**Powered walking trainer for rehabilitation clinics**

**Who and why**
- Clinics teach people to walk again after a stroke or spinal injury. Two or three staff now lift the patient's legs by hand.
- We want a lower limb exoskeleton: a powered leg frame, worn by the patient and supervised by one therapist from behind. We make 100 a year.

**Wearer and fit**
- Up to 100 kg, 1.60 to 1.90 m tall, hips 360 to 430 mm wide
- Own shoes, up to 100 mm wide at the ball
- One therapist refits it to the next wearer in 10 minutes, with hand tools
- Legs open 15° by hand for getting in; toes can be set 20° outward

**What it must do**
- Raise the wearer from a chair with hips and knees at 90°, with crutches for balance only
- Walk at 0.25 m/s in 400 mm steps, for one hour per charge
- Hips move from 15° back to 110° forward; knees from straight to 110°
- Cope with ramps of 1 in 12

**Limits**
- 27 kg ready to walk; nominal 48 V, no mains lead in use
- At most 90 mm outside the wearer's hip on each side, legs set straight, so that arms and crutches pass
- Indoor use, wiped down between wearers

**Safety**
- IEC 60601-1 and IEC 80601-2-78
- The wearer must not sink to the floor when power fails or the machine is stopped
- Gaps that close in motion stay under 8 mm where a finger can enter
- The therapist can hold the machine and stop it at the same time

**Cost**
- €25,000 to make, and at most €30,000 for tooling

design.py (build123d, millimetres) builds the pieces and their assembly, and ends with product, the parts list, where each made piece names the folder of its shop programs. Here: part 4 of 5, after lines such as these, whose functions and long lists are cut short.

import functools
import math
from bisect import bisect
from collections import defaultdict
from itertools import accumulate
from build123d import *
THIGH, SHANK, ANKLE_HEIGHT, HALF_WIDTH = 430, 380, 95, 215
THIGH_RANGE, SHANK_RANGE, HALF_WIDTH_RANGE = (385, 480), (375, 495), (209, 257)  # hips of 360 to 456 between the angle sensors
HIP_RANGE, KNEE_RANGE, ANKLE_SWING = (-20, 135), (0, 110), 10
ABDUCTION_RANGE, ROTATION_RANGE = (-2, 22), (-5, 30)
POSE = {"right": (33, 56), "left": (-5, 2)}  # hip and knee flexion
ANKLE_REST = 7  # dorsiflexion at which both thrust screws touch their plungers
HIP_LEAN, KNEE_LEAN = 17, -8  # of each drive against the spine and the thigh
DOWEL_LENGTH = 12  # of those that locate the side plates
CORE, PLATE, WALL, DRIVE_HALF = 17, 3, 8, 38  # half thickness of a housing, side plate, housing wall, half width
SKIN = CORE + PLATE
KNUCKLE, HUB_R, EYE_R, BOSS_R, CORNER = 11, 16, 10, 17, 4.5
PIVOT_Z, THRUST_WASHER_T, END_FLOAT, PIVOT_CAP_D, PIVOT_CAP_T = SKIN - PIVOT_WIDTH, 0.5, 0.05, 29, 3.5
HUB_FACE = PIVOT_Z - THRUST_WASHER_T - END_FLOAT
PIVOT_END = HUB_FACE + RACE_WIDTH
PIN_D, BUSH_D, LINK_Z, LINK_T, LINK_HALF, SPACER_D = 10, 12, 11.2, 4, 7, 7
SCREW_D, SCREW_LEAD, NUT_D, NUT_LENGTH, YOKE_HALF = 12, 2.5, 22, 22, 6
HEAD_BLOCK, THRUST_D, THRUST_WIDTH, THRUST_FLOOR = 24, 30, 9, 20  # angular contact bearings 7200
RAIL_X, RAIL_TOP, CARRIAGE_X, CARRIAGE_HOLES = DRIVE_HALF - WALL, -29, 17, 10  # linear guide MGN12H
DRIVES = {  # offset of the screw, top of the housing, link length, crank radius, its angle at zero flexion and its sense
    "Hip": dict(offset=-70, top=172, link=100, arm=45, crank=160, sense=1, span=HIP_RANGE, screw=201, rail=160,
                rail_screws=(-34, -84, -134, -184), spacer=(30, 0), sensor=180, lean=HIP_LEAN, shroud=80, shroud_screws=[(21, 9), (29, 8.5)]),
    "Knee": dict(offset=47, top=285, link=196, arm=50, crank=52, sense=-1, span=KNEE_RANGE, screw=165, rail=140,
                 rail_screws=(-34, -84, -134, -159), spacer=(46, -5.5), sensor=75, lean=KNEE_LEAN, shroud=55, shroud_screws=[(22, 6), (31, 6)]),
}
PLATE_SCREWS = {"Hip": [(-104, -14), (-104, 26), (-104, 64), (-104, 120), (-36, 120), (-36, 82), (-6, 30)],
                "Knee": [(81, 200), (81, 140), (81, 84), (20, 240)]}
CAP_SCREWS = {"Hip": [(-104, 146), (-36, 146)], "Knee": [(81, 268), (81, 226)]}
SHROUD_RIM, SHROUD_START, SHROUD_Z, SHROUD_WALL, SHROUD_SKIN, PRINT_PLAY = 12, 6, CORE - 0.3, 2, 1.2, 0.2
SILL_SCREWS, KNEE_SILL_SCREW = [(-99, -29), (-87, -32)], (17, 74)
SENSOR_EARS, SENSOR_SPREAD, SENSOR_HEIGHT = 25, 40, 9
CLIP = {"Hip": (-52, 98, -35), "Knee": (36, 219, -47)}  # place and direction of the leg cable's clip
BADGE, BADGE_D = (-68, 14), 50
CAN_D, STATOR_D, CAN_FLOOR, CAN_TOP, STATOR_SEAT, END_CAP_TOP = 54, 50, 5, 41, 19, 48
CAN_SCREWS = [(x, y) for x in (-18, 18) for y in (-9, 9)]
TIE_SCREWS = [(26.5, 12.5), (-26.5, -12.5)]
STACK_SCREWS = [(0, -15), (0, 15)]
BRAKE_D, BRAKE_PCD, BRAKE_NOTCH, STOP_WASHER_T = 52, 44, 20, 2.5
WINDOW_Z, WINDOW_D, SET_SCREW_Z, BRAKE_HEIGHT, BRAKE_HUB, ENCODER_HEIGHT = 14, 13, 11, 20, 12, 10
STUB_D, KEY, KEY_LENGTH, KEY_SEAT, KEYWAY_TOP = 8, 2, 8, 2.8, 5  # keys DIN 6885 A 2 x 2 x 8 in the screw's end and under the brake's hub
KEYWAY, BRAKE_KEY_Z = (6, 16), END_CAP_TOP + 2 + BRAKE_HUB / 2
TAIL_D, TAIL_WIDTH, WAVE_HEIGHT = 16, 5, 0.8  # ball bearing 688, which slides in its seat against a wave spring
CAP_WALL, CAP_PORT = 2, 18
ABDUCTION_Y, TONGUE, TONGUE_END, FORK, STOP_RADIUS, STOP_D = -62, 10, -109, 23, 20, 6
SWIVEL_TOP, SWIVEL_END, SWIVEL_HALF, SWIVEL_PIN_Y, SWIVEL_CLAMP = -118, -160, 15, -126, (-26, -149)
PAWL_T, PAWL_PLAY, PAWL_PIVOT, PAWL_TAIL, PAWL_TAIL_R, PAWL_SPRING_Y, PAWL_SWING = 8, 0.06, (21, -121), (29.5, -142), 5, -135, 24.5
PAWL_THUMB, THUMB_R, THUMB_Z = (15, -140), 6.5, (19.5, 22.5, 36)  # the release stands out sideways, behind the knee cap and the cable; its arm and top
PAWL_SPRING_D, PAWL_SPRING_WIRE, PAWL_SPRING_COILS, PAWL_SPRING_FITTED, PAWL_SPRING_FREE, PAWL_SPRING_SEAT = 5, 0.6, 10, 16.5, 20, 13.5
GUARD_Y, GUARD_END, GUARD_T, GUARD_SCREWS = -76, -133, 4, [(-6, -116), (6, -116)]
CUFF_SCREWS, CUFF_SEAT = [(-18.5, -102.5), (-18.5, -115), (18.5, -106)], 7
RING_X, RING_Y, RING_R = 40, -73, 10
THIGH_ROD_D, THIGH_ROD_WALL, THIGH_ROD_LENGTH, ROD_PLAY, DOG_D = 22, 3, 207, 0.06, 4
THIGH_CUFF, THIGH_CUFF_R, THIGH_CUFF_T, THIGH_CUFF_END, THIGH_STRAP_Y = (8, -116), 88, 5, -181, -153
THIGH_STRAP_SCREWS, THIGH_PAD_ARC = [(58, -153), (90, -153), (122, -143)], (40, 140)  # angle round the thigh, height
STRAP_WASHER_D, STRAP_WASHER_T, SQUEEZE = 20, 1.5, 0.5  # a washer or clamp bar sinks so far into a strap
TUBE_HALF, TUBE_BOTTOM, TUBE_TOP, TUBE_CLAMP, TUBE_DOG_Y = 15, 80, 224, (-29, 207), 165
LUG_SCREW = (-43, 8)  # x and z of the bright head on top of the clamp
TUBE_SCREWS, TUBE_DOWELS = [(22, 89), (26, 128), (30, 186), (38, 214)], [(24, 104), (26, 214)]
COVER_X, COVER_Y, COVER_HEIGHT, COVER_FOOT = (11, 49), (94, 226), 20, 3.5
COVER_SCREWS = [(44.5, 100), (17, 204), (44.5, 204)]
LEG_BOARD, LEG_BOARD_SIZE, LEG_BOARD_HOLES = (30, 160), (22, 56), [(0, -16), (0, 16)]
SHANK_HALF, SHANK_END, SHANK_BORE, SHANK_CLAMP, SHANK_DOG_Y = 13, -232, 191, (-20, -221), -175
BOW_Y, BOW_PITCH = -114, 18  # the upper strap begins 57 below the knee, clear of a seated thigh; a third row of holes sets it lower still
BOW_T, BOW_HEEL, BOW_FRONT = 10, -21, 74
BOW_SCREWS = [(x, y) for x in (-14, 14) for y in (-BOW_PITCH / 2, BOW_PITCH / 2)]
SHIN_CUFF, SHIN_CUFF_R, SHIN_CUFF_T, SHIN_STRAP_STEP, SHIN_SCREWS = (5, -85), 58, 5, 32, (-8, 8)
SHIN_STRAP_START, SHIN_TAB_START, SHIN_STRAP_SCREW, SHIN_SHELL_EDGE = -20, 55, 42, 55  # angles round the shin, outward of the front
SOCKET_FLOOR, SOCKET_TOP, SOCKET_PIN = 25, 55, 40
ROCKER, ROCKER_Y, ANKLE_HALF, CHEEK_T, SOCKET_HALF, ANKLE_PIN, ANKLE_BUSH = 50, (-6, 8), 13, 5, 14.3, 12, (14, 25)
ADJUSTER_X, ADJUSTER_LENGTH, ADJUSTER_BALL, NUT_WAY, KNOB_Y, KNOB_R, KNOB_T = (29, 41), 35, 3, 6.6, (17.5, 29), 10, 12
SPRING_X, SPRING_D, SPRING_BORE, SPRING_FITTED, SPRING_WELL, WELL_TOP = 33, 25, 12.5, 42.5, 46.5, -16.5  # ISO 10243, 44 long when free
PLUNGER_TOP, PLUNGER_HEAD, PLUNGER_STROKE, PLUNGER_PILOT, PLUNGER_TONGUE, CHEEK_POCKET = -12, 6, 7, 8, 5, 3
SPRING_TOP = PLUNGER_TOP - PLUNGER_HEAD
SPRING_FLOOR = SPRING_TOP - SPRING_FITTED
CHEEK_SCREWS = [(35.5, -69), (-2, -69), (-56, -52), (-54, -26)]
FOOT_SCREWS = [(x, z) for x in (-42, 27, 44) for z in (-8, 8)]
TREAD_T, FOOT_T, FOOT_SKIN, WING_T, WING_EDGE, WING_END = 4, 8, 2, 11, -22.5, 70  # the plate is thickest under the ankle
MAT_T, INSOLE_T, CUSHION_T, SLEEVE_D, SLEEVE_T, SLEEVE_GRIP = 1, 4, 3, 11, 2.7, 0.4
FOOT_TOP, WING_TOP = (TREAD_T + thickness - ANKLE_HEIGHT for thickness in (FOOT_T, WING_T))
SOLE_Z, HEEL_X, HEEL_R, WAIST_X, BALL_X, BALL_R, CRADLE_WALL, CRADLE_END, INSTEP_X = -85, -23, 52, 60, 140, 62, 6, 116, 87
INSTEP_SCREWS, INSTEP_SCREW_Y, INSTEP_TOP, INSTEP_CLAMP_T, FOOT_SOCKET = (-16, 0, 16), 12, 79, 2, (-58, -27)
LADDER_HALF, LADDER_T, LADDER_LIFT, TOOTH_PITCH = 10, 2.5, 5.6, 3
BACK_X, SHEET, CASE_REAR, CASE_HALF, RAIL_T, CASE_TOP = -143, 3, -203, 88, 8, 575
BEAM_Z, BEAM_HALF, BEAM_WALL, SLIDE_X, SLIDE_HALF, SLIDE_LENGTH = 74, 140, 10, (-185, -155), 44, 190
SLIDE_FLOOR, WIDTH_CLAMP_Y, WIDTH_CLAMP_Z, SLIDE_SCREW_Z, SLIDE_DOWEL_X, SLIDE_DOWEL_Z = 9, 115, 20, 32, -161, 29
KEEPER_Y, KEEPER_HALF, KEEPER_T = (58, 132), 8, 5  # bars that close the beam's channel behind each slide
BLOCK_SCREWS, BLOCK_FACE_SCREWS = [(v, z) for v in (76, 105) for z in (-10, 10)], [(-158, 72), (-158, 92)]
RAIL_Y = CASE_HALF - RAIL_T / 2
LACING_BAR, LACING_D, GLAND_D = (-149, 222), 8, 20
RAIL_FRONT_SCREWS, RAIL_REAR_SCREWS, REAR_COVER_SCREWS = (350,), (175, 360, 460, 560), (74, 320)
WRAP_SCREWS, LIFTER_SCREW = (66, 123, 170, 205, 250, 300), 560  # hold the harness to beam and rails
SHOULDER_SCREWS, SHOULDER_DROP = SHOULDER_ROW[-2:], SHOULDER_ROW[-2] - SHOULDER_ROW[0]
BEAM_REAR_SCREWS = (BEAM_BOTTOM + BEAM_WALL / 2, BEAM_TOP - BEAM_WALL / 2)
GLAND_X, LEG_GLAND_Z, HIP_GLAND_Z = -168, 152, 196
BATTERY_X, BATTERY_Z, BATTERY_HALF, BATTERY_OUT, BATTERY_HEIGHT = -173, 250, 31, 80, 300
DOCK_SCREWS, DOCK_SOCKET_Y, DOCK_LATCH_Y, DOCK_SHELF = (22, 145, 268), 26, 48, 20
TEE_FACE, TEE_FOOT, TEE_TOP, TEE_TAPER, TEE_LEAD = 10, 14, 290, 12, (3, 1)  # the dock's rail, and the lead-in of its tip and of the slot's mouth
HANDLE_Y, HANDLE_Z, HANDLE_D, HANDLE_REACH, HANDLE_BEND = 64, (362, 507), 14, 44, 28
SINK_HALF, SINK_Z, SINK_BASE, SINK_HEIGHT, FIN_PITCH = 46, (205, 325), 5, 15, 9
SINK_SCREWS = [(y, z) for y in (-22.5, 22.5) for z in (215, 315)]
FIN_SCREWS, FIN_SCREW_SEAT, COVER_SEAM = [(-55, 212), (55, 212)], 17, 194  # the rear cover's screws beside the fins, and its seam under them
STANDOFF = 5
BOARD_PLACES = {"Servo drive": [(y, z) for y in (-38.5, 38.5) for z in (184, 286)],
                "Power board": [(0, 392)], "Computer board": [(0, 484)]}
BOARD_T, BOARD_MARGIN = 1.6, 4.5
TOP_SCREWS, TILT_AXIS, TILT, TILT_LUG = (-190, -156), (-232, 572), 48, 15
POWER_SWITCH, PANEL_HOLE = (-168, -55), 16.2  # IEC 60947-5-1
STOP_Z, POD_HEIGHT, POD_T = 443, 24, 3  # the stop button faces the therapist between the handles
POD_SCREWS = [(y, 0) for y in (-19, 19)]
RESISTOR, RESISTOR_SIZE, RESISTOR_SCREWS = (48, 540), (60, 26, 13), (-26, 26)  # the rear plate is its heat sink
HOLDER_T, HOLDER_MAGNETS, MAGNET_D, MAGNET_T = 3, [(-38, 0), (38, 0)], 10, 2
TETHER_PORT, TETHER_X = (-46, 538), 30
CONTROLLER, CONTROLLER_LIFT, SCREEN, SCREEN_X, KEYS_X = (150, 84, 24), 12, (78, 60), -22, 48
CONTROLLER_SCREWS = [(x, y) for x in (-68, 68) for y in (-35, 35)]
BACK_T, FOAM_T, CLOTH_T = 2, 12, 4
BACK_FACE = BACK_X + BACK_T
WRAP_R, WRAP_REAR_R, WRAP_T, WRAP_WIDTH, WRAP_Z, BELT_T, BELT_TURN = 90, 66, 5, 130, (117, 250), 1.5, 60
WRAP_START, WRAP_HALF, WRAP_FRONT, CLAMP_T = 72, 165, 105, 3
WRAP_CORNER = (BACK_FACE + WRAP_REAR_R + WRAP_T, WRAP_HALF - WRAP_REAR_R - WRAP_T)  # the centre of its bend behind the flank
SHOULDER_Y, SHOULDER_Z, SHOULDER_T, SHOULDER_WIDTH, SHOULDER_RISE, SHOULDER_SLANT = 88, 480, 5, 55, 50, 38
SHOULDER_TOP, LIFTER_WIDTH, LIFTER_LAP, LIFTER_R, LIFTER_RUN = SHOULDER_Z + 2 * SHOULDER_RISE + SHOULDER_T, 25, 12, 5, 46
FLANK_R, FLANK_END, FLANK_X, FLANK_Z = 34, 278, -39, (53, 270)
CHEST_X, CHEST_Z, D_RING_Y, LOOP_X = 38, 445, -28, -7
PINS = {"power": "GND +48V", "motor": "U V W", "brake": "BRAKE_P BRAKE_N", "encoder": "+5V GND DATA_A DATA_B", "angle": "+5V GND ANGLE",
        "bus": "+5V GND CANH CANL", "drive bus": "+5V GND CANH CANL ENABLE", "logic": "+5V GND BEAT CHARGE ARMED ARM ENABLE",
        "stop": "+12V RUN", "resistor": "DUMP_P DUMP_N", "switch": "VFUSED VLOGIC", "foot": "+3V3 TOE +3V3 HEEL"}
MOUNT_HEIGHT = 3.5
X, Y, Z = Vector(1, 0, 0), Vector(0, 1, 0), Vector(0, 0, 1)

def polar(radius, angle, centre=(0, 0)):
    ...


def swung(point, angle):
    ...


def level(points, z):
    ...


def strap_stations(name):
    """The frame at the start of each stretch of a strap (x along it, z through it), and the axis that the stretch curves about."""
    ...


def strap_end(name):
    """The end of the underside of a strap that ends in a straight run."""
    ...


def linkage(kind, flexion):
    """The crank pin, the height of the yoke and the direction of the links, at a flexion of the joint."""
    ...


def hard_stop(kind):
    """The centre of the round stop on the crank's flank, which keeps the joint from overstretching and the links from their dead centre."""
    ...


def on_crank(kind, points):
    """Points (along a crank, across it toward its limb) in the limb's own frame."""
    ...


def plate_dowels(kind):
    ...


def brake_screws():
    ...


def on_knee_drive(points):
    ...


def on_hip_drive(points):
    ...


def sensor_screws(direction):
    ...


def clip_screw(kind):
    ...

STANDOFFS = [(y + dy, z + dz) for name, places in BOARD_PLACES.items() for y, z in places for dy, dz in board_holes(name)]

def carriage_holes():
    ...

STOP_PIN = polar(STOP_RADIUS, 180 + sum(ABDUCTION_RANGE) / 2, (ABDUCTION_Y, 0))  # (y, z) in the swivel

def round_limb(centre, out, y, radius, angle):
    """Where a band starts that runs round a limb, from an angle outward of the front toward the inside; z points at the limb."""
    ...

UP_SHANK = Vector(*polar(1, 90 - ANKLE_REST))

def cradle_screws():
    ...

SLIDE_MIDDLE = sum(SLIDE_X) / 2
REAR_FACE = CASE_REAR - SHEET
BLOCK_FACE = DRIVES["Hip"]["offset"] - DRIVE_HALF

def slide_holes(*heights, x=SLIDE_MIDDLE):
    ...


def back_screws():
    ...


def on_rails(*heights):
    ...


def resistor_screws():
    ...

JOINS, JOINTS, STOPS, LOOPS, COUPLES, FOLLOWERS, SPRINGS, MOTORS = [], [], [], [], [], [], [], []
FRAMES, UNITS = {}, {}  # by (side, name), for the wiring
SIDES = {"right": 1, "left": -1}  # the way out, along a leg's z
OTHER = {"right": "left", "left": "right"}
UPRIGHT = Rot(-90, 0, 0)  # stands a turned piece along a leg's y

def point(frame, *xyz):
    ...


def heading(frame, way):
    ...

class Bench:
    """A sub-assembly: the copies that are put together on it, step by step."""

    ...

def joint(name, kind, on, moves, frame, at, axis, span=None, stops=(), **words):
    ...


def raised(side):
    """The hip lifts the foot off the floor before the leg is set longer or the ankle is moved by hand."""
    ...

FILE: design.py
def build_drive(side, kind, frame, fixed, moving, knuckle, fill):
    """One drive with its pivot. knuckle is the next limb's name and place; fill puts in what else lies between the side plates."""
    drive, out, tag = DRIVES[kind], SIDES[side], f"{side} {kind.lower()}"
    rotor, nut, links = (f"{tag} {name}" for name in ("rotor", "nut", "links"))
    flexion = POSE[side][kind == "Knee"]
    pin, height, slant = linkage(kind, flexion)
    turn = Rot(0, 180 * (drive["offset"] < 0), 0)
    away = X * math.copysign(1, drive["offset"])
    head, slider = Pos(drive["offset"], drive["top"]), Pos(drive["offset"], height)
    motor, window = head * UPRIGHT, Rot(0, 0, 180)
    bench = Bench(f"{tag} drive", frame, fixed)
    housing = bench.put(f"{kind} housing")

    def stacked(points, z):
        return [point(motor, x, y, z) for x, y in points]

    # ball screw, yoke and guide
    spindle = bench.aside("spindle", nut)
    rail, carriage = spindle.unit([(f"{kind} rail", head * turn, fixed), ("Carriage", slider * turn, nut)])
    yoke = spindle.put("Yoke", slider * turn, -away)
    spindle.fasten("ISO7380 M3x6", [point(slider * turn, CARRIAGE_X - 3, y, z) for y, z in carriage_holes()], -away)
    screw, ball_nut = spindle.unit([(f"{kind} ball screw", motor * window, rotor), ("Ball nut", slider * UPRIGHT, nut)], -Y, 240)
    spindle.fasten("ISO4026 M3x3", [point(slider * turn, -12, -1, 0)], -away)
    tip = -drive["screw"]

    def end_stop(on):
        buffer = on.put("Lower buffer", motor * Pos(0, 0, tip), -Y, body=rotor, join=("press", screw))
        on.put("Stop washer", motor * Pos(0, 0, tip - STOP_WASHER_T), -Y, body=rotor)
        on.fasten("ISO7380 M4x10", stacked([(0, 0)], tip - STOP_WASHER_T), -Y, rotor)
        return buffer

    if kind == "Knee":
        lower_stop = end_stop(spindle)
    upper_stop = bench.put("Upper buffer", motor * Pos(0, 0, -HEAD_BLOCK - 19), -Y, 20, join=("glue", housing))
    bench.mount(spindle, [Y * -44, Z * 45])
    bench.fasten("ISO10642 M4x14", [point(head * turn, DRIVE_HALF, y, 0) for y in drive["rail_screws"]], away)
    for z in (-THRUST_FLOOR, THRUST_WIDTH - THRUST_FLOOR):
        bench.unit([("Thrust bearing outer", motor * Pos(0, 0, z), fixed), ("Thrust bearing inner", motor * Pos(0, 0, z), rotor)], Y, 60)
    bench.fasten("ISO4035 M10x0.75", stacked([(0, 0)], 2 * THRUST_WIDTH - THRUST_FLOOR), Y, rotor)
    bench.put("Thrust shim", motor * Pos(0, 0, 2 * THRUST_WIDTH - THRUST_FLOOR), Y)
    keyed = Vector(heading(window, X))
    bench.put("Shaft key", motor * window * Pos(0, 0, SET_SCREW_Z), keyed, 10, rotor, ("press", screw))

    # motor, brake and encoder
    can = bench.put("Motor can", motor * window, Y)
    bench.fasten("ISO4762 M4x12", stacked(CAN_SCREWS, CAN_FLOOR), Y)
    shaft = bench.put("Rotor shaft", motor * window, Y, 60, body=rotor)
    bench.fasten("ISO4026 M4x5", [point(motor * window, KEY_SEAT + KEY + 5, 0, SET_SCREW_Z)], keyed, rotor)
    stator, magnets = bench.unit([("Stator", motor, fixed), ("Rotor", motor * Pos(0, 0, 18), rotor)], Y, 80)
    JOINS.extend([[stator, can, "glue"], [magnets, shaft, "glue"]])
    tail = bench.unit([("Tail bearing outer", motor * Pos(0, 0, CAN_TOP), fixed), ("Tail bearing inner", motor * Pos(0, 0, CAN_TOP), rotor)], Y)
    JOINS.append([tail[1], shaft, "press"])
    bench.put("Wave washer", motor * Pos(0, 0, CAN_TOP + TAIL_WIDTH), Y)
    bench.put("Motor end cap", motor, Y, 60)
    bench.fasten("ISO4762 M3x55", stacked(TIE_SCREWS, END_CAP_TOP), Y)
    bench.put("Shaft key", motor * window * Pos(0, 0, BRAKE_KEY_Z), keyed, 10, rotor, ("press", shaft))
    UNITS[side, f"{kind} brake"], _ = bench.unit([("Brake", motor * Pos(0, 0, END_CAP_TOP), fixed),
                                                  ("Brake disc", motor * Pos(0, 0, END_CAP_TOP + 2) * window, rotor)], Y, 50)
    seat = END_CAP_TOP + BRAKE_HEIGHT
    bench.fasten("ISO4762 M3x25", stacked(brake_screws(), seat), Y)
    encoder, disc = bench.unit([("Motor encoder", motor * Pos(0, 0, seat) * window, fixed), ("Encoder disc", motor * Pos(0, 0, seat + 3), rotor)], Y)
    JOINS.append([disc, shaft, "press"])
    bench.fasten("ISO4762 M3x8", stacked(STACK_SCREWS, seat + 2), Y)

    # links, knuckle, finger guards and side plates
    along_links = Pos(*pin) * Rot(0, 0, slant)

    def link_set(hand):
        rod = bench.aside(f"{hand} link", links, along_links * Pos(0, 0, SIDES[hand] * LINK_Z))
        blade = rod.put(f"Knee link {hand}") if kind == "Knee" else rod.put("Hip link", Rot(90 - 90 * SIDES[hand], 0, 0))
        for x in (0, drive["link"]):
            rod.put("Link bush", Pos(x, 0, min(0, SIDES[hand] * LINK_T)), Z * SIDES[hand], 15, join=("press", blade))
        return rod

    def plate_set(hand):
        sign, cheek = SIDES[hand], bench.aside(f"{hand} plate")
        plate, facing = cheek.put(f"{kind} plate {hand}"), Rot(90 - 90 * sign, 0, 0)
        outer, _ = cheek.unit([("Pivot bearing outer", facing * Pos(0, 0, PIVOT_Z), fixed),
                               ("Pivot bearing inner", facing * Pos(0, 0, HUB_FACE), moving)], Z * sign)
        cheek.put("Thrust washer", facing * Pos(0, 0, PIVOT_Z - THRUST_WASHER_T), Z * -sign)
        JOINS.append([outer, plate, "press"])
        UNITS[side, f"{kind} plate {hand}"] = plate
        bench.mount(cheek, Z * sign)
        bench.fasten("ISO7380 M4x10", level(PLATE_SCREWS[kind], sign * SKIN), Z * sign)

    for sign in (1, -1):
        bench.fasten(f"ISO2338 4x{DOWEL_LENGTH}", level(plate_dowels(kind), sign * (SKIN - DOWEL_LENGTH)), Z * sign, join=("press", housing))
    bench.mount(link_set("left"), -Z)
    hood = bench.aside("hood", links, along_links)
    hood.put(f"{kind} hood")
    hood.put("Link spacer", Pos(*drive["spacer"]), Z)
    bench.mount(hood, Z if kind == "Knee" else [Vector(*polar(12, slant + 167)), Vector(*polar(70, slant + 180))], 80)
    if kind == "Hip":  # its hood slides up past the screw's end
        lower_stop = end_stop(bench)
    bench.fasten("ISO10642 M3x10", [point(along_links, *drive["spacer"], -LINK_Z - LINK_T)], -Z, links)
    limb = bench.aside("knuckle", moving)
    crank = limb.put(*knuckle)
    limb.fasten("ISO2338 10x32", [(*pin, -16)], Z, join=("press", crank))
    bench.mount(limb, Z)
    bench.mount(link_set("right"), Z)
    bench.fasten("ISO10642 M3x10", [point(along_links, *drive["spacer"], LINK_Z + LINK_T)], Z, links)
    for hand, sign in SIDES.items():
        bench.put(f"{kind} shroud {hand}", knuckle[1], Z * sign, body=moving)
        bench.fasten("ISO10642 M3x12", [point(knuckle[1], *at, sign * SHROUD_Z) for at in on_crank(kind, drive["shroud_screws"])], Z * sign, moving)
    plate_set("left")
    fill(bench)
    plate_set("right")
    axle, outward = bench.aside("axle", moving), Rot(90 - 90 * out, 0, 0)
    pivot = axle.put("Pivot shaft", outward)
    axle.put("Sensor magnet", outward * Pos(0, 0, -PIVOT_END - 2), Z * -out, join=("glue", pivot))
    bench.mount(axle, Z * -out)
    bench.put("Pivot cap", outward * Pos(0, 0, PIVOT_END), Z * out, body=moving)
    bench.fasten("ISO10642 M6x20", [(0, 0, out * (PIVOT_END + PIVOT_CAP_T))], Z * out, moving)
    sensor_place = Pos(0, 0, -out * SKIN) * Rot(0, 0, drive["sensor"]) * Rot(90 + 90 * out, 0, 0)
    sensor = bench.put("Angle sensor", sensor_place, Z * -out)
    bench.fasten("ISO7380 M3x5", level(sensor_screws(drive["sensor"]), -out * (SKIN + 2)), Z * -out)

    span = [end - flexion for end in drive["span"]]
    travel = [drive["top"] + tip + 4 + NUT_LENGTH + YOKE_HALF - height, drive["top"] - HEAD_BLOCK - 19 - YOKE_HALF - height]
    joint(tag, "hinge", fixed, moving, frame, (0, 0, 0), Z * drive["sense"], span)
    joint(nut, "slide", fixed, nut, frame, (drive["offset"], height, 0), Y, travel, [[ball_nut, lower_stop], [yoke, upper_stop]])
    joint(links, "hinge", nut, links, frame, (drive["offset"], height, 0), Z)
    joint(rotor, "hinge", fixed, rotor, frame, (drive["offset"], drive["top"] - 11, 0), Y)
    LOOPS.append({"between": [links, moving], "at": point(frame, *pin), "axis": heading(frame, Z)})
    COUPLES.append({"follows": rotor, "drive": nut, "ratio": -360 / SCREW_LEAD, "between": [screw, ball_nut], "unit": True})
    # 0.5 N m rated and 1.6 peak give 1.1 and 3.6 kN at 90%, on a lever of 40 mm or more at the hip (5 to 135 degrees)
    # and 36 at the knee (12 to 99); torque falls to half at the hip's full extension and to three quarters at the knee's
    MOTORS.append({"joint": tag, "by": [stator, magnets], "speed": 180, "brake": True,
                   **{"Hip": {"rated": 45, "peak": 140}, "Knee": {"rated": 40, "peak": 130}}[kind]})
    FRAMES.update({(side, kind): frame, (side, f"{kind} motor"): frame * motor * window, (side, f"{kind} sensor"): frame * sensor_place})
    UNITS.update({(side, f"{kind} {name}"): copy for name, copy in
                  dict(stator=stator, encoder=encoder, sensor=sensor, knuckle=crank, housing=housing).items()})
    return bench


def close_caps(main, side, kind):
    drive, bench = DRIVES[kind], Bench("", FRAMES[side, kind], f"{side} {'hip unit' if kind == 'Hip' else 'thigh'}")
    for hand, sign in SIDES.items():
        cap = bench.put(f"{kind} cap {hand}", Pos(drive["offset"], drive["top"]) * Rot(0, 180 * (drive["offset"] < 0), 0), Z * sign, 35)
        bench.fasten("ISO7380 M3x12", level(CAP_SCREWS[kind], sign * (SKIN + CAP_WALL)), Z * sign)
    UNITS[side, f"{kind} cap"] = cap
    # the leg cable's clip lies inside at the hip and outside at the knee
    face, (*centre, direction) = SIDES[side if kind == "Knee" else OTHER[side]], CLIP[kind]
    UNITS[side, f"{kind} clip"] = bench.put(f"Cable clip {'right' if face > 0 else 'left'}", Pos(*centre, face * SKIN) * Rot(0, 0, direction), Z * face, 15)
    bench.fasten("ISO7380 M3x5", [(*clip_screw(kind), face * (SKIN + 2))], Z * face)
    main.steps += bench.steps


def build_foot(side, frame):
    out, foot, rod = SIDES[side], f"{side} foot", f"{side} shank rod"
    bench, under, hand = Bench(foot, frame, foot), FOOT_TOP - FOOT_T, {1: "right", -1: "left"}
    ankle = bench.aside("ankle")
    block = ankle.put("Ankle block")
    lever = ankle.aside("rocker", rod)
    rocker = lever.put("Ankle rocker")
    lever.put("Ankle bush", Pos(0, 0, -ANKLE_BUSH[1] / 2), Z, join=("press", rocker))
    plungers = {}
    for name, end in (("heel", -1), ("toe", 1)):
        x, plunger = end * SPRING_X, f"{side} {name} plunger"
        spring = ankle.put("Ankle spring", Pos(x, SPRING_FLOOR) * UPRIGHT, Y, 70)
        seat = ankle.put("Spring seat", Pos(x, 0) * UPRIGHT, Y, 70, plunger)
        adjuster = lever.aside(f"{name} screw", place=Pos(end * ADJUSTER_X[1], 0) * UPRIGHT)
        screw = adjuster.put("Thrust screw")
        adjuster.fasten("ISO4035 M8", [(0, 0, 0)], -Z)
        lever.mount(adjuster, -Y, 45)
        lever.fasten("ISO4035 M8", [(end * ADJUSTER_X[1], ROCKER_Y[1], 0)], Y)
        SPRINGS.append({"copy": spring, "from": [foot, point(frame, x, SPRING_FLOOR)], "to": [plunger, point(frame, x, SPRING_TOP)]})
        FOLLOWERS.append({"joint": plunger, "between": [seat, screw], "toward": -1})
        plungers[plunger] = x, seat, screw
    lever.put("Ankle adjuster", Pos(ADJUSTER_X[1], 0), Y)  # on high-strength threadlocker
    tube = lever.put("Shank rod", Rot(0, 0, -ANKLE_REST) * Pos(0, SOCKET_FLOOR), UP_SHANK, 50, join=("glue", rocker))
    lever.fasten("ISO2338 5x24", [UP_SHANK * SOCKET_PIN - Z * 12], Z, join=("press", rocker))
    ankle.mount(lever, Y)
    cheeks = []
    for sign in (1, -1):
        cheeks.append(ankle.put(f"Ankle cheek {hand[sign]}", way=Z * sign))
        ankle.fasten("ISO10642 M4x10", level(CHEEK_SCREWS, sign * (ANKLE_HALF + CHEEK_T)), Z * sign)
    ankle.fasten("ISO2338 12x36", [(0, 0, 18)], -Z, join=("press", *cheeks))
    ankle.tie_mount((side, "cheek mount"), cheeks[out > 0], (-45, 0, -out * (ANKLE_HALF + CHEEK_T)), -Y, Z * -out)
    plate = bench.put(f"Foot plate {side}", Pos(0, under))
    mat = bench.put(f"Foot sensor {side}", Pos(0, FOOT_TOP), Y, join=("glue", plate))
    insole = bench.put(f"Insole {side}", Pos(0, FOOT_TOP + MAT_T), Y, join=("glue", mat))
    cradle = bench.put("Shoe cradle", Pos(0, FOOT_TOP, out * SOLE_Z), Y)
    bench.fasten("TAPPING 2.9x16", [(x, under, out * z) for x, z in cradle_screws()], -Y)

    def on_ear(sign, height):
        """The strap's screws on the outer ear, or the ladder's on the inner one."""
        return [(INSTEP_X + x, FOOT_TOP + INSTEP_SCREW_Y, out * SOLE_Z + sign * (BALL_R + height)) for x in INSTEP_SCREWS if sign == out or not x]

    for sign in (1, -1):
        bench.fasten("INSERT M4x6", on_ear(sign, 0), Z * sign, join=("press", cradle))
    bench.put("Ankle cushion", Pos(0, WING_TOP), Y)
    bench.unit([("Cushion sleeve", Pos(x, WING_TOP, z) * UPRIGHT, None) for x, z in FOOT_SCREWS], Y)
    bench.mount(ankle, Y)
    bench.fasten("ISO10642 M6x25", [(x, under, z) for x, z in FOOT_SCREWS], -Y)
    bench.put(f"Tread {side}", Pos(0, -ANKLE_HEIGHT), -Y, join=("glue", plate))
    binding = bench.aside("binding", place=Plane((INSTEP_X, FOOT_TOP + 2, out * (SOLE_Z + BALL_R + 3)), x_dir=Y, z_dir=Z * -out).location)
    binding.put("Instep strap")
    binding.unit([("Ratchet buckle", Plane((INSTEP_TOP, 0, BALL_R + 3), x_dir=-Z, z_dir=X).location, foot),
                  ("Ladder strap", Plane((0, 0, 2 * BALL_R + 3 + LADDER_T), x_dir=X, z_dir=-Z).location, foot)], X, 90)
    binding.pin_strap("ISO7380 M5x8", Plane((INSTEP_TOP - 3, 0, BALL_R + 3), z_dir=-X).location)
    bench.mount(binding, Y)
    bench.put("Instep clamp", Pos(on_ear(out, 3 - SQUEEZE)[1]) * Rot(90 - 90 * out, 0, 0), Z * out)
    bench.fasten("ISO7380 M4x10", on_ear(out, 3 - SQUEEZE + INSTEP_CLAMP_T), Z * out)
    bench.fasten("ISO7380 M4x8", on_ear(-out, LADDER_T), Z * -out)
    joint(f"{side} ankle", "hinge", rod, foot, frame, (0, 0, 0), Z, (-ANKLE_SWING, ANKLE_SWING), [pair for _, *pair in plungers.values()], after=raised(side))
    for plunger, (x, seat, _) in plungers.items():
        joint(plunger, "slide", foot, plunger, frame, (x, SPRING_TOP, 0), -Y, (0, PLUNGER_STROKE), [[seat, cheeks[0]], [seat, block]])
    UNITS.update({(side, "foot sensor"): mat, (side, "shank rod"): tube, (side, "rocker"): rocker, (side, "insole"): insole, (side, "foot plate"): plate})
    return bench


def build_leg(main, side):
    out, (hip_angle, knee_angle) = SIDES[side], POSE[side]
    unit, knuckle, swivel, rod, thigh, shank = (f"{side} {name}" for name in ("hip unit", "knuckle", "swivel", "thigh rod", "thigh", "shank"))
    pelvis = TORSO * Pos(0, -out * HALF_WIDTH, 0) * Rot(90, 0, 0)
    upper = pelvis * Rot(0, 0, hip_angle)
    lower = upper * Pos(0, -THIGH)
    shin = lower * Rot(0, 0, -knee_angle)
    FRAMES.update({(side, "upper"): upper, (side, "lower"): lower, (side, "shin"): shin, (side, "foot"): shin * Pos(0, -SHANK) * Rot(0, 0, ANKLE_REST)})

    # hip drive on its width slide
    hip = build_drive(side, "Hip", pelvis * Rot(0, 0, HIP_LEAN), unit, knuckle, ("Hip knuckle", Rot(0, 0, hip_angle - HIP_LEAN)),
                      lambda bench: bench.put("Hip sill", way=-Y))
    for sign in (1, -1):
        hip.fasten("TAPPING 2.9x9.5", level(SILL_SCREWS, sign * SKIN), Z * sign)
    hip.put("Badge", Pos(*BADGE, out * SKIN) * Rot(90 - 90 * out, 0, 0), Z * out, join=("glue", UNITS[side, f"Hip plate {side}"]))
    # the pad sits on self-adhesive hook and loop and comes off the sensor's screws
    hip.put("Hip pad", Pos(0, 0, -out * (SKIN + SENSOR_HEIGHT)) * Rot(90 + 90 * out, 0, 0), Z * -out, join=("glue", UNITS[side, "Hip sensor"]))
    block = hip.put(f"Hip block {side}", way=-X)
    hip.fasten("ISO4762 M6x30", [(BLOCK_FACE - 22, v, z) for v, z in BLOCK_SCREWS], -X)
    hip.steps[-1]["travel"] = 100
    hip.fasten("ISO7380 M3x5", level(on_hip_drive(BLOCK_FACE_SCREWS), out * CORE), Z * out)
    hip.fasten("ISO2338 6x16", level(slide_holes(-SLIDE_DOWEL_Z, SLIDE_DOWEL_Z, x=SLIDE_DOWEL_X), -out * (CORE - 9)), Z * -out, join=("press", block))
    flipped = Pos(0, 0, BEAM_Z) * Rot(90 - 90 * out, 0, 0) * Pos(0, CORE - HALF_WIDTH, 0)
    slide = hip.put("Width slide", hip.frame.inverse() * TORSO * flipped, Z * -out)
    hip.fasten("ISO4762 M8x40", level(slide_holes(0), out * (CORE - 8)), Z * out)
    hip.fasten("ISO4762 M6x40", level(slide_holes(-SLIDE_SCREW_Z, SLIDE_SCREW_Z), out * (CORE - 6)), Z * out)
    main.mount(hip, Y * -out, 160)
    clamps = [(SLIDE_X[1] - SLIDE_FLOOR, -out * WIDTH_CLAMP_Y, BEAM_Z + z) for z in (-WIDTH_CLAMP_Z, WIDTH_CLAMP_Z)]
    clamp = main.fasten("ISO4762 M8x20", clamps, -X)[0]
    joint(f"{side} hip width", "slide", "torso", unit, TORSO, (SLIDE_MIDDLE, -out * 80, BEAM_Z), Y * -out,
          [end - HALF_WIDTH for end in HALF_WIDTH_RANGE], [[slide, clamp]] * 2, holds_by=[clamp, slide])

    # abduction hinge with its pawl, and the swivel of the thigh rod
    top, crank = Bench(f"{side} upper thigh", upper, swivel), UNITS[side, "Hip knuckle"]
    top.put("Hinge bush", Pos(-TONGUE, ABDUCTION_Y) * Rot(0, 90, 0), X, body=knuckle, join=("press", crank))
    neck = top.aside("swivel")
    fork = neck.put(f"Thigh swivel {side}")
    tube = neck.put(f"Thigh rod {side}", Pos(0, SWIVEL_TOP - THIGH_ROD_LENGTH), -Y, 60, body=rod)
    cross_pin = neck.fasten("ISO2338 5x30", [(-SWIVEL_HALF, SWIVEL_PIN_Y, 0)], X, join=("press", fork))[0]
    neck.fasten("ISO4762 M6x20", [(*SWIVEL_CLAMP, out * (SWIVEL_HALF - 6))], Z * out)
    top.mount(neck, -Y)
    top.fasten("ISO2338 10x45", [(-22.5, ABDUCTION_Y, 0)], X, join=("press", fork))
    stop = top.fasten("ISO2338 6x45", [(22.5, STOP_PIN[0], out * STOP_PIN[1])], -X, join=("press", fork))[0]
    UNITS[side, "ring"] = top.put("Cable ring", Pos(FORK, RING_Y) * Rot(0, 90, 0), X, 15)
    lever, ends = f"{side} pawl", [(x, PAWL_SPRING_Y) for x in (PAWL_SPRING_SEAT, PAWL_SPRING_SEAT + PAWL_SPRING_FITTED)]
    spring = top.put("Pawl spring", Pos(*ends[0]) * Rot(0, 90, 0), X, 20)
    pawl = top.put("Abduction pawl", way=X, body=lever)
    top.fasten("ISO2338 5x30", [(*PAWL_PIVOT, -out * SWIVEL_HALF)], Z * out, join=("press", fork))
    top.put("Hinge guard", Pos(0, 0, out * SWIVEL_HALF) * Rot(0, 90 - 90 * out, 0), Z * out)
    top.fasten("ISO10642 M3x8", level(GUARD_SCREWS, out * (SWIVEL_HALF + GUARD_T)), Z * out)
    top.put("Pawl lever", Plane((*PAWL_TAIL, 0), x_dir=Vector(PAWL_THUMB) - PAWL_TAIL, z_dir=Z * out).location, Z * out, body=lever)
    top.fasten("ISO10642 M4x25", [(*PAWL_TAIL, out * THUMB_Z[1])], Z * out, lever)
    SPRINGS.append({"copy": spring, "from": [swivel, point(upper, *ends[0])], "to": [lever, point(upper, *ends[1])]})
    joint(lever, "hinge", swivel, lever, upper, (*PAWL_PIVOT, 0), -Z, (0, PAWL_SWING), [[pawl, fork]] * 2)
    joint(f"{side} abduction", "hinge", knuckle, swivel, upper, (0, ABDUCTION_Y, 0), X * -out, ABDUCTION_RANGE, [[stop, crank]] * 2,
          after={lever: PAWL_SWING}, holds_by=[pawl, crank])
    joint(f"{side} thigh rotation", "hinge", swivel, rod, upper, (0, -140, 0), Y * -out, ROTATION_RANGE, [[cross_pin, tube]] * 2, holds_by=[fork, tube])

    # knee drive, with the thigh tube between its plates
    def thigh_tube(bench):
        UNITS[side, "stop"] = bench.put("Knee stop", Pos(*hard_stop("Knee")), Z, 65)
        UNITS[side, "tube"] = bench.put(f"Thigh tube {side}", Rot(0, 0, -KNEE_LEAN), Z)
        for sign in (1, -1):
            bench.fasten(f"ISO2338 6x{DOWEL_LENGTH}", level(on_knee_drive(TUBE_DOWELS), sign * (SKIN - DOWEL_LENGTH)), Z * sign,
                         join=("press", UNITS[side, "tube"]))
        bench.put("Knee sill", Rot(0, 0, -KNEE_LEAN), Z)
        bench.fasten("ISO4762 M5x8", on_knee_drive([(LUG_SCREW[0], TUBE_TOP, out * LUG_SCREW[1])]), Vector(*swung((0, 1), -KNEE_LEAN)))

    knee = build_drive(side, "Knee", lower * Rot(0, 0, KNEE_LEAN), thigh, shank, (f"Shank {side}", Rot(0, 0, -knee_angle - KNEE_LEAN)), thigh_tube)
    JOINS.extend([UNITS[side, "stop"], UNITS[side, f"Knee plate {hand}"], "press"] for hand in SIDES)
    knee.frame = lower
    for sign in (1, -1):
        knee.fasten("ISO10642 M4x10", level(TUBE_SCREWS, sign * SKIN), Z * sign)
        knee.fasten("TAPPING 2.9x9.5", [(*KNEE_SILL_SCREW, sign * SKIN)], Z * sign)
    posts = [(LEG_BOARD[0] + x, LEG_BOARD[1] + y) for x, y in LEG_BOARD_HOLES]
    face = Rot(0, 90 - 90 * out, 0)
    for x, y in posts:
        knee.put("Board spacer", Pos(x, y, out * SKIN) * face, Z * out)
    UNITS[side, "board"] = knee.put("Leg board", Pos(*LEG_BOARD, out * (SKIN + 1)) * face, Z * out)
    knee.fasten("ISO4762 M2.5x5", level(posts, out * (SKIN + 1 + BOARD_T)), Z * out)
    for name, at in (("high", (42, 160)), ("low", (34, 72))):
        knee.tie_mount((side, f"{name} mount"), UNITS[side, f"Knee plate {OTHER[side]}"], (*at, -out * SKIN), -Y, Z * -out)
    top.mount(knee, -Y, 140)
    top.frame, top.body = lower, thigh
    dog = top.fasten("ISO4028 M6x6", [(-TUBE_HALF - 0.4, TUBE_DOG_Y, 0)], -X)[0]
    top.fasten("ISO4762 M8x25", [(*TUBE_CLAMP, out * (CORE - 8))], Z * out)
    joint(f"{side} thigh length", "slide", rod, thigh, lower, (0, 190, 0), -Y, [end - THIGH for end in THIGH_RANGE], [[dog, tube]] * 2,
          holds_by=[UNITS[side, "tube"], tube], after=raised(side))

    # ankle and foot on the shank rod
    top.frame, top.body = shin, shank
    top.mount(build_foot(side, FRAMES[side, "foot"]), -Y, 150)
    dog = top.fasten("ISO4028 M6x6", [(-SHANK_HALF - 0.4, SHANK_DOG_Y, 0)], -X)[0]
    top.fasten("ISO7380 M5x20", [(*SHANK_CLAMP, out * KNUCKLE)], Z * out)
    for name, at in (("shank", (0, -68)), ("clamp", (-2, -190))):
        top.tie_mount((side, f"{name} mount"), UNITS[side, "Knee knuckle"], (*at, out * KNUCKLE), -Y, Z * out)
    joint(f"{side} shank length", "slide", shank, f"{side} shank rod", shin, (0, -200, 0), -Y, [end - SHANK for end in SHANK_RANGE],
          [[dog, UNITS[side, "shank rod"]]] * 2, holds_by=[UNITS[side, "Knee knuckle"], UNITS[side, "shank rod"]], after=raised(side))
    main.steps += top.steps


def dress_leg(main, side):
    out = SIDES[side]
    for name, z in (("Leg gland", LEG_GLAND_Z), ("Hip gland", HIP_GLAND_Z)):  # their halves close round the laid cable
        UNITS[side, name] = main.put(name, Plane((GLAND_X, -out * CASE_HALF, z), z_dir=Y * -out).location, Y * -out)
    for kind in DRIVES:
        close_caps(main, side, kind)
    bench = Bench(f"{side} leg", FRAMES[side, "lower"], f"{side} thigh")
    UNITS[side, "cover"] = bench.put(f"Cable cover {side}", Pos(0, 0, out * SKIN), Z * out)
    bench.fasten("ISO4762 M2.5x6", level(COVER_SCREWS, out * (SKIN + COVER_FOOT)), Z * out)

    bench.frame, bench.body = FRAMES[side, "upper"], f"{side} swivel"
    # each strap is screwed to its shell; a tab is sewn to one end of it and closes on the other with hook and loop
    cuff = bench.aside("thigh cuff")
    cuff.put(f"Cuff plate {side}")
    band = cuff.put("Thigh strap", round_limb(THIGH_CUFF, out, THIGH_STRAP_Y, THIGH_CUFF_R, 0), Z * -out)
    cuff.put("Thigh tab", round_limb(THIGH_CUFF, out, THIGH_STRAP_Y, THIGH_CUFF_R + 2, 40), -Y, 60, join=("sew", band))
    for angle, y in THIGH_STRAP_SCREWS:
        cuff.pin_strap("ISO7380 M5x10", round_limb(THIGH_CUFF, out, y, THIGH_CUFF_R - 4, angle))
    cuff.put("Thigh pad", round_limb(THIGH_CUFF, out, THIGH_STRAP_Y, THIGH_CUFF_R - 4, THIGH_PAD_ARC[1]), Z * -out, join=("glue", band))
    bench.mount(cuff, [Z * -8 * out, X * -200])
    bench.fasten("ISO4762 M6x16", level(CUFF_SCREWS, -out * (SWIVEL_HALF + CUFF_SEAT)), Z * -out)
    main.steps += bench.steps


def fit_shin_support(main, side):
    out, bench = SIDES[side], Bench(f"{side} leg", FRAMES[side, "shin"] * Pos(0, BOW_Y), f"{side} shank")
    guard, flip = bench.aside("shin support"), Rot(90 - 90 * out, 0, 0)
    shell = guard.put("Shin shell", flip)
    screws = [(0, out * (SHIN_CUFF[1] + z)) for z in SHIN_SCREWS]
    guard.fasten("INSERT M4x8", [(BOW_FRONT, y, z) for y, z in screws], X, join=("press", shell))
    for sign in (1, -1):
        y = sign * SHIN_STRAP_STEP
        seat = round_limb(SHIN_CUFF, out, y, SHIN_CUFF_R, SHIN_STRAP_SCREW) * Rot(180, 0, 0)
        guard.fasten("INSERT M5x5", [point(seat, 0, 0, 0)], Vector(heading(seat, Z)), join=("press", shell))
        band = guard.put("Shin strap", round_limb(SHIN_CUFF, out, y, SHIN_CUFF_R + 4, SHIN_STRAP_START), Y * sign, 70)
        guard.put("Shin tab", round_limb(SHIN_CUFF, out, y, SHIN_CUFF_R + 6, SHIN_TAB_START), Y * sign, 70, join=("sew", band))
        guard.pin_strap("ISO7380 M5x12", seat * Pos(0, 0, 6))
    guard.put("Shin pad", round_limb(SHIN_CUFF, out, 0, SHIN_CUFF_R - SHIN_CUFF_T, 70), [X * -10, Y * 130], join=("glue", shell))
    guard.put("Shin bow", flip, X)
    guard.fasten("ISO10642 M4x16", [(BOW_FRONT + BOW_T, y, z) for y, z in screws], X)
    bench.mount(guard, X, 40)
    bench.fasten("ISO10642 M5x20", level(BOW_SCREWS, out * (KNUCKLE + BOW_T)), Z * out)
    main.steps += bench.steps


def on_rear_plate(y, z, height):
    return Plane((CASE_REAR + height, y, z), x_dir=Y, z_dir=X).location

def build_case(main):
    plate = UNITS["rear plate"] = main.put("Rear plate")
    studs = main.unit([("Standoff", on_rear_plate(y, z, -SHEET), None) for y, z in STANDOFFS], -X)
    JOINS.extend([stud, plate, "press"] for stud in studs)
    main.put("Heat sink", Pos(REAR_FACE, 0, 0), -X)
    main.fasten("ISO4762 M3x8", [(REAR_FACE - SINK_BASE, y, z) for y, z in SINK_SCREWS], -X)
    for y in (-HANDLE_Y, HANDLE_Y):
        main.put("Handle", Pos(REAR_FACE, y, HANDLE_Z[0]), -X)
        main.fasten("ISO7380 M6x12", [(CASE_REAR, y, z) for z in HANDLE_Z], X)
    UNITS["grommet"] = main.put("Grommet", on_rear_plate(*TETHER_PORT, -SHEET), -X)
    pod = main.aside("stop", place=Plane((REAR_FACE, 0, STOP_Z), x_dir=Y, z_dir=-X).location)
    pod.put("Stop pod")
    pod.put("Stop button", Pos(0, 0, POD_HEIGHT), Z)
    pod.put("Button nut", Pos(0, 0, POD_HEIGHT - POD_T - 4), -Z)
    main.mount(pod, -X)
    main.fasten("TAPPING 2.9x13", [(CASE_REAR, y, STOP_Z) for y, _ in POD_SCREWS], X)
    main.put("Braking resistor", on_rear_plate(*RESISTOR, 0), X)
    main.fasten("ISO7380 M3x5", [(CASE_REAR + 2, y, z) for y, z in resistor_screws()], X)
    for y, z in BOARD_PLACES["Servo drive"]:
        main.put("Gap pad", on_rear_plate(y, z, 0), X, join=("glue", plate))
    boards = [main.put(name, on_rear_plate(y, z, STANDOFF), X) for name, places in BOARD_PLACES.items() for y, z in places]
    UNITS.update(zip([(side, f"{kind} drive") for side in SIDES for kind in ("Knee", "Hip")], boards))
    main.fasten("ISO7380 M3x6", [(CASE_REAR + STANDOFF + BOARD_T, y, z) for y, z in STANDOFFS], X)
    for side, out in SIDES.items():
        rail = main.put("Spine rail", Pos(0, -out * RAIL_Y, 0), X, 70)
        for name, x, z in (("rail", -151, 320), ("signal", -186, 260), ("bus", -151, 400)):
            main.tie_mount((side, f"{name} mount"), rail, (x, -out * (CASE_HALF - RAIL_T), z), Z, Y * out)
        main.fasten("ISO7380 M5x12", [(REAR_FACE, -out * RAIL_Y, z) for z in RAIL_REAR_SCREWS], -X)
        FRAMES[side, "dock"] = TORSO * Pos(BATTERY_X, -out * CASE_HALF, BATTERY_Z) * Rot(0, 0, 90 + 90 * out)
        dock = Bench("", FRAMES[side, "dock"], "torso")
        shelf = dock.put("Battery dock", way=Y)
        dock.fasten("ISO10642 M4x16", [(0, TEE_FACE, z) for z in DOCK_SCREWS], Y)
        UNITS[side, "dock plug"] = dock.put("Dock plug", way=Z, travel=25, join=("glue", shelf))
        main.steps += dock.steps
    UNITS["lacing bar"] = main.put("Lacing bar", Pos(LACING_BAR[0], 0, LACING_BAR[1]), X)
    for out in (1, -1):
        main.fasten("ISO7380 M4x16", [(LACING_BAR[0], out * CASE_HALF, LACING_BAR[1])], Y * out)
    pelvis = main.aside("pelvis")
    pelvis.put("Pelvis beam")
    for y in (side * y for side in (-1, 1) for y in KEEPER_Y):
        pelvis.put("Slide keeper", Pos(SLIDE_X[0], y), -X)
        pelvis.fasten("ISO7380 M5x16", [(SLIDE_X[0] - KEEPER_T, y, z) for z in BEAM_REAR_SCREWS], -X)
    main.mount(pelvis, X)
    main.fasten("ISO7380 M5x30", [(REAR_FACE, y, z) for y in (-RAIL_Y, RAIL_Y) for z in BEAM_REAR_SCREWS], -X)
    cap = main.aside("top")
    cap.put("Top cap")
    cap.put("Power switch", Pos(*POWER_SWITCH, CASE_TOP + 6), Z)
    cap.put("Button nut", Pos(*POWER_SWITCH, CASE_TOP - 4), -Z)
    main.mount(cap, Z)
    for out in (1, -1):
        main.fasten("TAPPING 2.9x19", [(x, out * CASE_HALF, CASE_TOP - 6) for x in TOP_SCREWS], Y * out)

    # the holder tilts against two friction washers, and the controller is taken off it in the hand
    hinge = Pos(TILT_AXIS[0], 0, TILT_AXIS[1])
    tray = main.aside("holder", "holder", hinge * Rot(0, TILT, 0) * Plane((-CONTROLLER_LIFT, 0, 0), x_dir=-Y, z_dir=-X).location)
    panel = tray.aside("controller", "controller", Pos(0, 0, HOLDER_T))
    FRAMES["controller"], facing = panel.frame, Vector(heading(panel.frame, Z))
    washers = [main.put("Friction washer", hinge * Rot(90 * out, 0, 0) * Pos(0, 0, TILT_LUG), Y * -out, 10, join=("glue", "Top cap-1")) for out in (1, -1)]
    holder = tray.put("Controller holder")
    shell = panel.put("Controller shell")
    panel.put("Touch panel", way=-Z, join=("glue", shell))
    back = panel.put("Controller back", way=-Z)
    panel.fasten("TAPPING 2.9x13", level(CONTROLLER_SCREWS, 0), -Z)
    for at in HOLDER_MAGNETS:
        pair = [tray.put("Holder magnet", Pos(*at, HOLDER_T - MAGNET_T), Z, join=("glue", holder)),
                panel.put("Holder magnet", Pos(*at), -Z, join=("glue", back))]
    main.mount(tray, facing)
    main.fasten("ISO4762 M5x50", [(TILT_AXIS[0], -TILT_LUG - 6, TILT_AXIS[1])], -Y, "holder")
    main.fasten("ISO7040 M5", [(TILT_AXIS[0], TILT_LUG + 6, TILT_AXIS[1])], Y, "holder")
    main.mount(panel, facing)
    joint("controller tilt", "hinge", "torso", "holder", TORSO * hinge, (0, 0, 0), Y, (-TILT, 90 - TILT), [[holder, "Top cap-1"]] * 2,
          holds_by=[washers[0], holder])
    joint("controller lift", "slide", "holder", "controller", panel.frame, (0, 0, 0), Z, (0, 40), [[back, holder]], comes_out=True, holds_by=pair)


def close_case(main):
    main.put("Back plate", way=X)
    main.fasten("ISO7380 M5x12", [(BACK_X + BACK_T, y, z) for y, z in back_screws()], X)
    main.put("Rear cover", Pos(REAR_FACE, 0, 0), -X)
    main.fasten("ISO7380 M5x16", [(REAR_FACE - 4, y, z) for y in (-RAIL_Y, RAIL_Y) for z in REAR_COVER_SCREWS], -X)
    main.fasten("ISO7380 M3x20", [(REAR_FACE - FIN_SCREW_SEAT, y, z) for y, z in FIN_SCREWS], -X)
    for side in SIDES:
        dock = Bench(side, FRAMES[side, "dock"], "torso")
        battery = dock.aside("battery")
        base = battery.put("Battery foot")
        battery.fasten("INSERT M5x7", [(0, DOCK_LATCH_Y, 0)], -Z, join=("press", base))
        battery.put("Cell pack", way=Z, travel=50)
        shell = battery.put("Battery shell", way=Z, travel=290, join=("glue", base))
        battery.put("Battery lid", Pos(0, 0, BATTERY_HEIGHT), Z, join=("glue", shell))
        dock.mount(battery, Z, 300)
        dock.fasten("DIN653 M5x26", [(0, DOCK_LATCH_Y, -DOCK_SHELF)], -Z)
        main.steps += dock.steps


def dress_torso(main):
    """The sewn harness is bolted to the frame under clamp bars; foam and pad only cushion."""
    foam = main.put("Back foam", way=X, join=("glue", "Back plate-1"))
    vest, girdles = main.aside("harness"), []
    flank = Pos(WRAP_CORNER[0], -WRAP_CORNER[1]) * Rot(0, 0, -BELT_TURN)
    for z in WRAP_Z:
        girdle = vest.aside(f"wrap {z}")
        wraps = {side: girdle.put("Torso wrap", Plane((BACK_FACE, -out * WRAP_START, z), x_dir=Y * -out, z_dir=X).location, Y if out < 0 else None)
                 for side, out in SIDES.items()}
        # the belt is sewn to each wrap at the flank; its lap of hook and loop in front and its turns through the steel loops are left off
        band = girdle.put("Torso belt", flank * Plane((0, -WRAP_REAR_R - WRAP_T - BELT_T, z), x_dir=X, z_dir=Y).location, Z, 100,
                          join=("sew", *wraps.values()))
        loop = Plane((WRAP_FRONT + BELT_T, D_RING_Y, z), x_dir=Y, z_dir=X).location
        flanks = [("Belt loop", 3, Plane((LOOP_X, out * (WRAP_HALF + BELT_T), z), x_dir=X, z_dir=Y * out).location, Y * out) for out in SIDES.values()]
        for name, wire, place, way in (("D ring", 4, loop, X), *flanks):
            girdle.put(name, place * Pos(0, 0, wire / 2), way)
            girdle.put(f"{name} tab", place * Pos(-strap_end(f"{name} tab").X / 2, 0), way, join=("sew", band))
        vest.mount(girdle, Z if vest.steps else None)
        girdles.append(wraps)
    braces = vest.aside("shoulder straps")
    starts = {side: Plane((BACK_FACE, -out * SHOULDER_Y, SHOULDER_Z), x_dir=Z, z_dir=X).location for side, out in SIDES.items()}
    chest, end = Plane((CHEST_X, 0, CHEST_Z), x_dir=Y, z_dir=X).location, strap_end("Chest strap")
    buckle = braces.put("Strap buckle", chest * Pos(0, 0, end.Z + BELT_T))  # each strap is looped through one half of it
    padded = {}
    for side, out in SIDES.items():
        band = braces.put("Chest strap", chest * Rot(0, 0, 90 - 90 * out) * Pos(-end.X - 4, 0), -X, join=("sew", buckle))
        if side == "right":
            braces.put("Chest tail", chest * Pos(-11, 8, end.Z - BELT_T) * Rot(0, 0, -100), -X, join=("sew", band))
        padded[side] = braces.put(f"Shoulder strap {side}", starts[side], -X, 60, join=("sew", band))
    vest.mount(braces, Z, 120)
    main.mount(vest, X, 100)
    for side, out in SIDES.items():
        flank = Plane((FLANK_X, -out * WRAP_HALF, FLANK_Z[0]), x_dir=Z, z_dir=Y * -out).location
        lifter = Plane((BACK_FACE, -out * RAIL_Y, LIFTER_SCREW - LIFTER_LAP), x_dir=Z, z_dir=X).location
        main.put("Lifter buckle", flank * strap_stations("Flank strap")[4][0], -Z, join=("sew", padded[side]))
        main.put("Flank strap", flank, join=("sew", girdles[0][side]), in_place="threaded")
        main.put("Lifter buckle", lifter * strap_stations("Lifter strap")[3][0] * Pos(0, 0, BELT_T) * Rot(180, 0, 0), Z, join=("sew", padded[side]))
        main.put("Lifter strap", lifter, in_place="threaded")
        main.pin_strap("ISO7380 M5x16", lifter * Pos(LIFTER_LAP, 0, BELT_T))
    for name, screws, cloth in (("Wrap clamp", WRAP_SCREWS, WRAP_T), ("Shoulder clamp", SHOULDER_SCREWS, SHOULDER_T)):
        seat = BACK_FACE + cloth - 2 * SQUEEZE
        for y in (-RAIL_Y, RAIL_Y):
            main.put(name, Pos(seat, y), X, 20)
        main.fasten("ISO7380 M5x20", [(seat + CLAMP_T, y, z) for y, z in on_rails(*screws)], X)
    main.put("Back pad", way=X, travel=20, join=("glue", foam))  # on self-adhesive hook and loop, it comes off the screws


HIP_HEIGHT = ANKLE_HEIGHT + THIGH * math.cos(math.radians(POSE["left"][0])) + SHANK * math.cos(math.radians(ANKLE_REST))
TORSO = Pos(0, 0, HIP_HEIGHT)
MAIN = Bench("torso", TORSO, "torso")
build_case(MAIN)
for leg in SIDES:
    build_leg(MAIN, leg)
    fit_shin_support(MAIN, leg)
WIRED_AFTER = MAIN.steps[-1]["put"][0]
for leg in SIDES:
    dress_leg(MAIN, leg)
close_case(MAIN)
dress_torso(MAIN)


# ================================================================ wiring
# 48 V (57.4 full): two packs of 24 V in series, so that neither can charge the other, each behind 20 A, 30 A peak; through the relay
# and 10 A fuses to the four servo drives, which a small relay first charges through 68 ohms.
# 12 V, 0.5 A: on the power board for the relays, and on each drive for its gate drivers.
# 5 V behind 2 A for boards, sensors and controller: from the power board, by the logic lead, the bus leads and the tether.
# Power switch: in the feed of the power board's 5 V and 12 V converters, by the switch lead. With it off, nothing draws on the packs.
# Hip motor, brake and encoder: upper servo drive, by the hip harness. Hip angle sensor: the same drive, by the leg harness.
# Knee motor, brake and encoder: lower servo drive, by the leg harness and, from two plug pairs under the thigh's cover, the knee motor harness.
# Each motor takes 4.5 A rated and 14.5 A peak.
# Knee angle sensor and foot sensor: leg board, by their own leads; the leg board hangs on the CAN bus in the leg harness.
# Stop button: in both relay coils' feed, by the stop lead. It or the watchdog also clears the latch ENABLE, which the logic and bus leads carry
# to a switch in series with each brake, and to one in each drive's gate supply, which ends the torque before the relay has opened.
# The motors stay dead and the brakes shut until the therapist arms the machine again; a button on each brake frees its joint by hand.
# A pack that cuts off clears the same latch. Braking resistor: the power board's chopper, by the resistor lead, 6 A in pulses.
HARNESSES, PHASE_WIRE = [], ("AWG18 silicone", 4.5)
COLOURS = {"+48V": "red", "+5V": "red", "+3V3": "red", "GND": "black", "+12V": "orange", "CANH": "yellow", "CANL": "green", "U": "red", "V": "black",
           "W": "blue", "DATA_B": "brown", "BRAKE_N": "brown", "HEEL": "brown", "CHARGE": "grey", "ARMED": "blue",
           "ARM": "brown", "ENABLE": "violet", "VFUSED": "red"}


def harness(name, ends, runs, wires=(), cables=(), holds=None):
    HARNESSES.append({"name": name.capitalize(), "after": WIRED_AFTER, "ends": ends, "holds": holds or {}, "runs": runs,
                      "wires": list(wires), "cables": list(cables)})


def leads(kind, start, end, size="AWG26 flex", amps=0.2, skip=(0, 0)):
    """skip: how many pins at each end lie before these."""
    return [[net, f"{start}.{pin + skip[0]}", f"{end}.{pin + skip[1]}", f"{size} {COLOURS.get(net, 'white')}", amps]
            for pin, net in enumerate(PINS[kind].split(), 1)]


def cable(kind, start, end, make="4x0.08 screened robot cable", d=3.8, amps=0.2):
    return {"kind": make, "d": d, "from": start, "to": end,
            "cores": [[net, str(pin), str(pin), COLOURS.get(net, "white"), amps] for pin, net in enumerate(PINS[kind].split(), 1)]}


def socket(copy, ref, **words):
    return {"board": copy, "ref": ref, **words}


def terminal(copy, by, frame, at, out, row, **words):
    return {"on": copy, "by": by, "at": point(frame, *at), "out": heading(frame, out), "row": heading(frame, row), **words}


def hold(frame, at, along, **words):
    return {"at": point(frame, *at), "along": heading(frame, along), **words}


def tied(mount, d):
    return hold(FRAMES[mount], (0, 0, MOUNT_HEIGHT + d / 2), X, tie=UNITS[mount])


def laced(y, d):
    return hold(TORSO, (LACING_BAR[0] - (LACING_D + d) / 2, y, LACING_BAR[1]), -Z, by="tape", on=UNITS["lacing bar"])


def via(frame, *points):
    return [point(frame, *p) for p in points]


def in_case(*points):
    """Points (y, z, height over the rear plate)."""
    return [point(TORSO, CASE_REAR + height, y, z) for y, z, height in points]
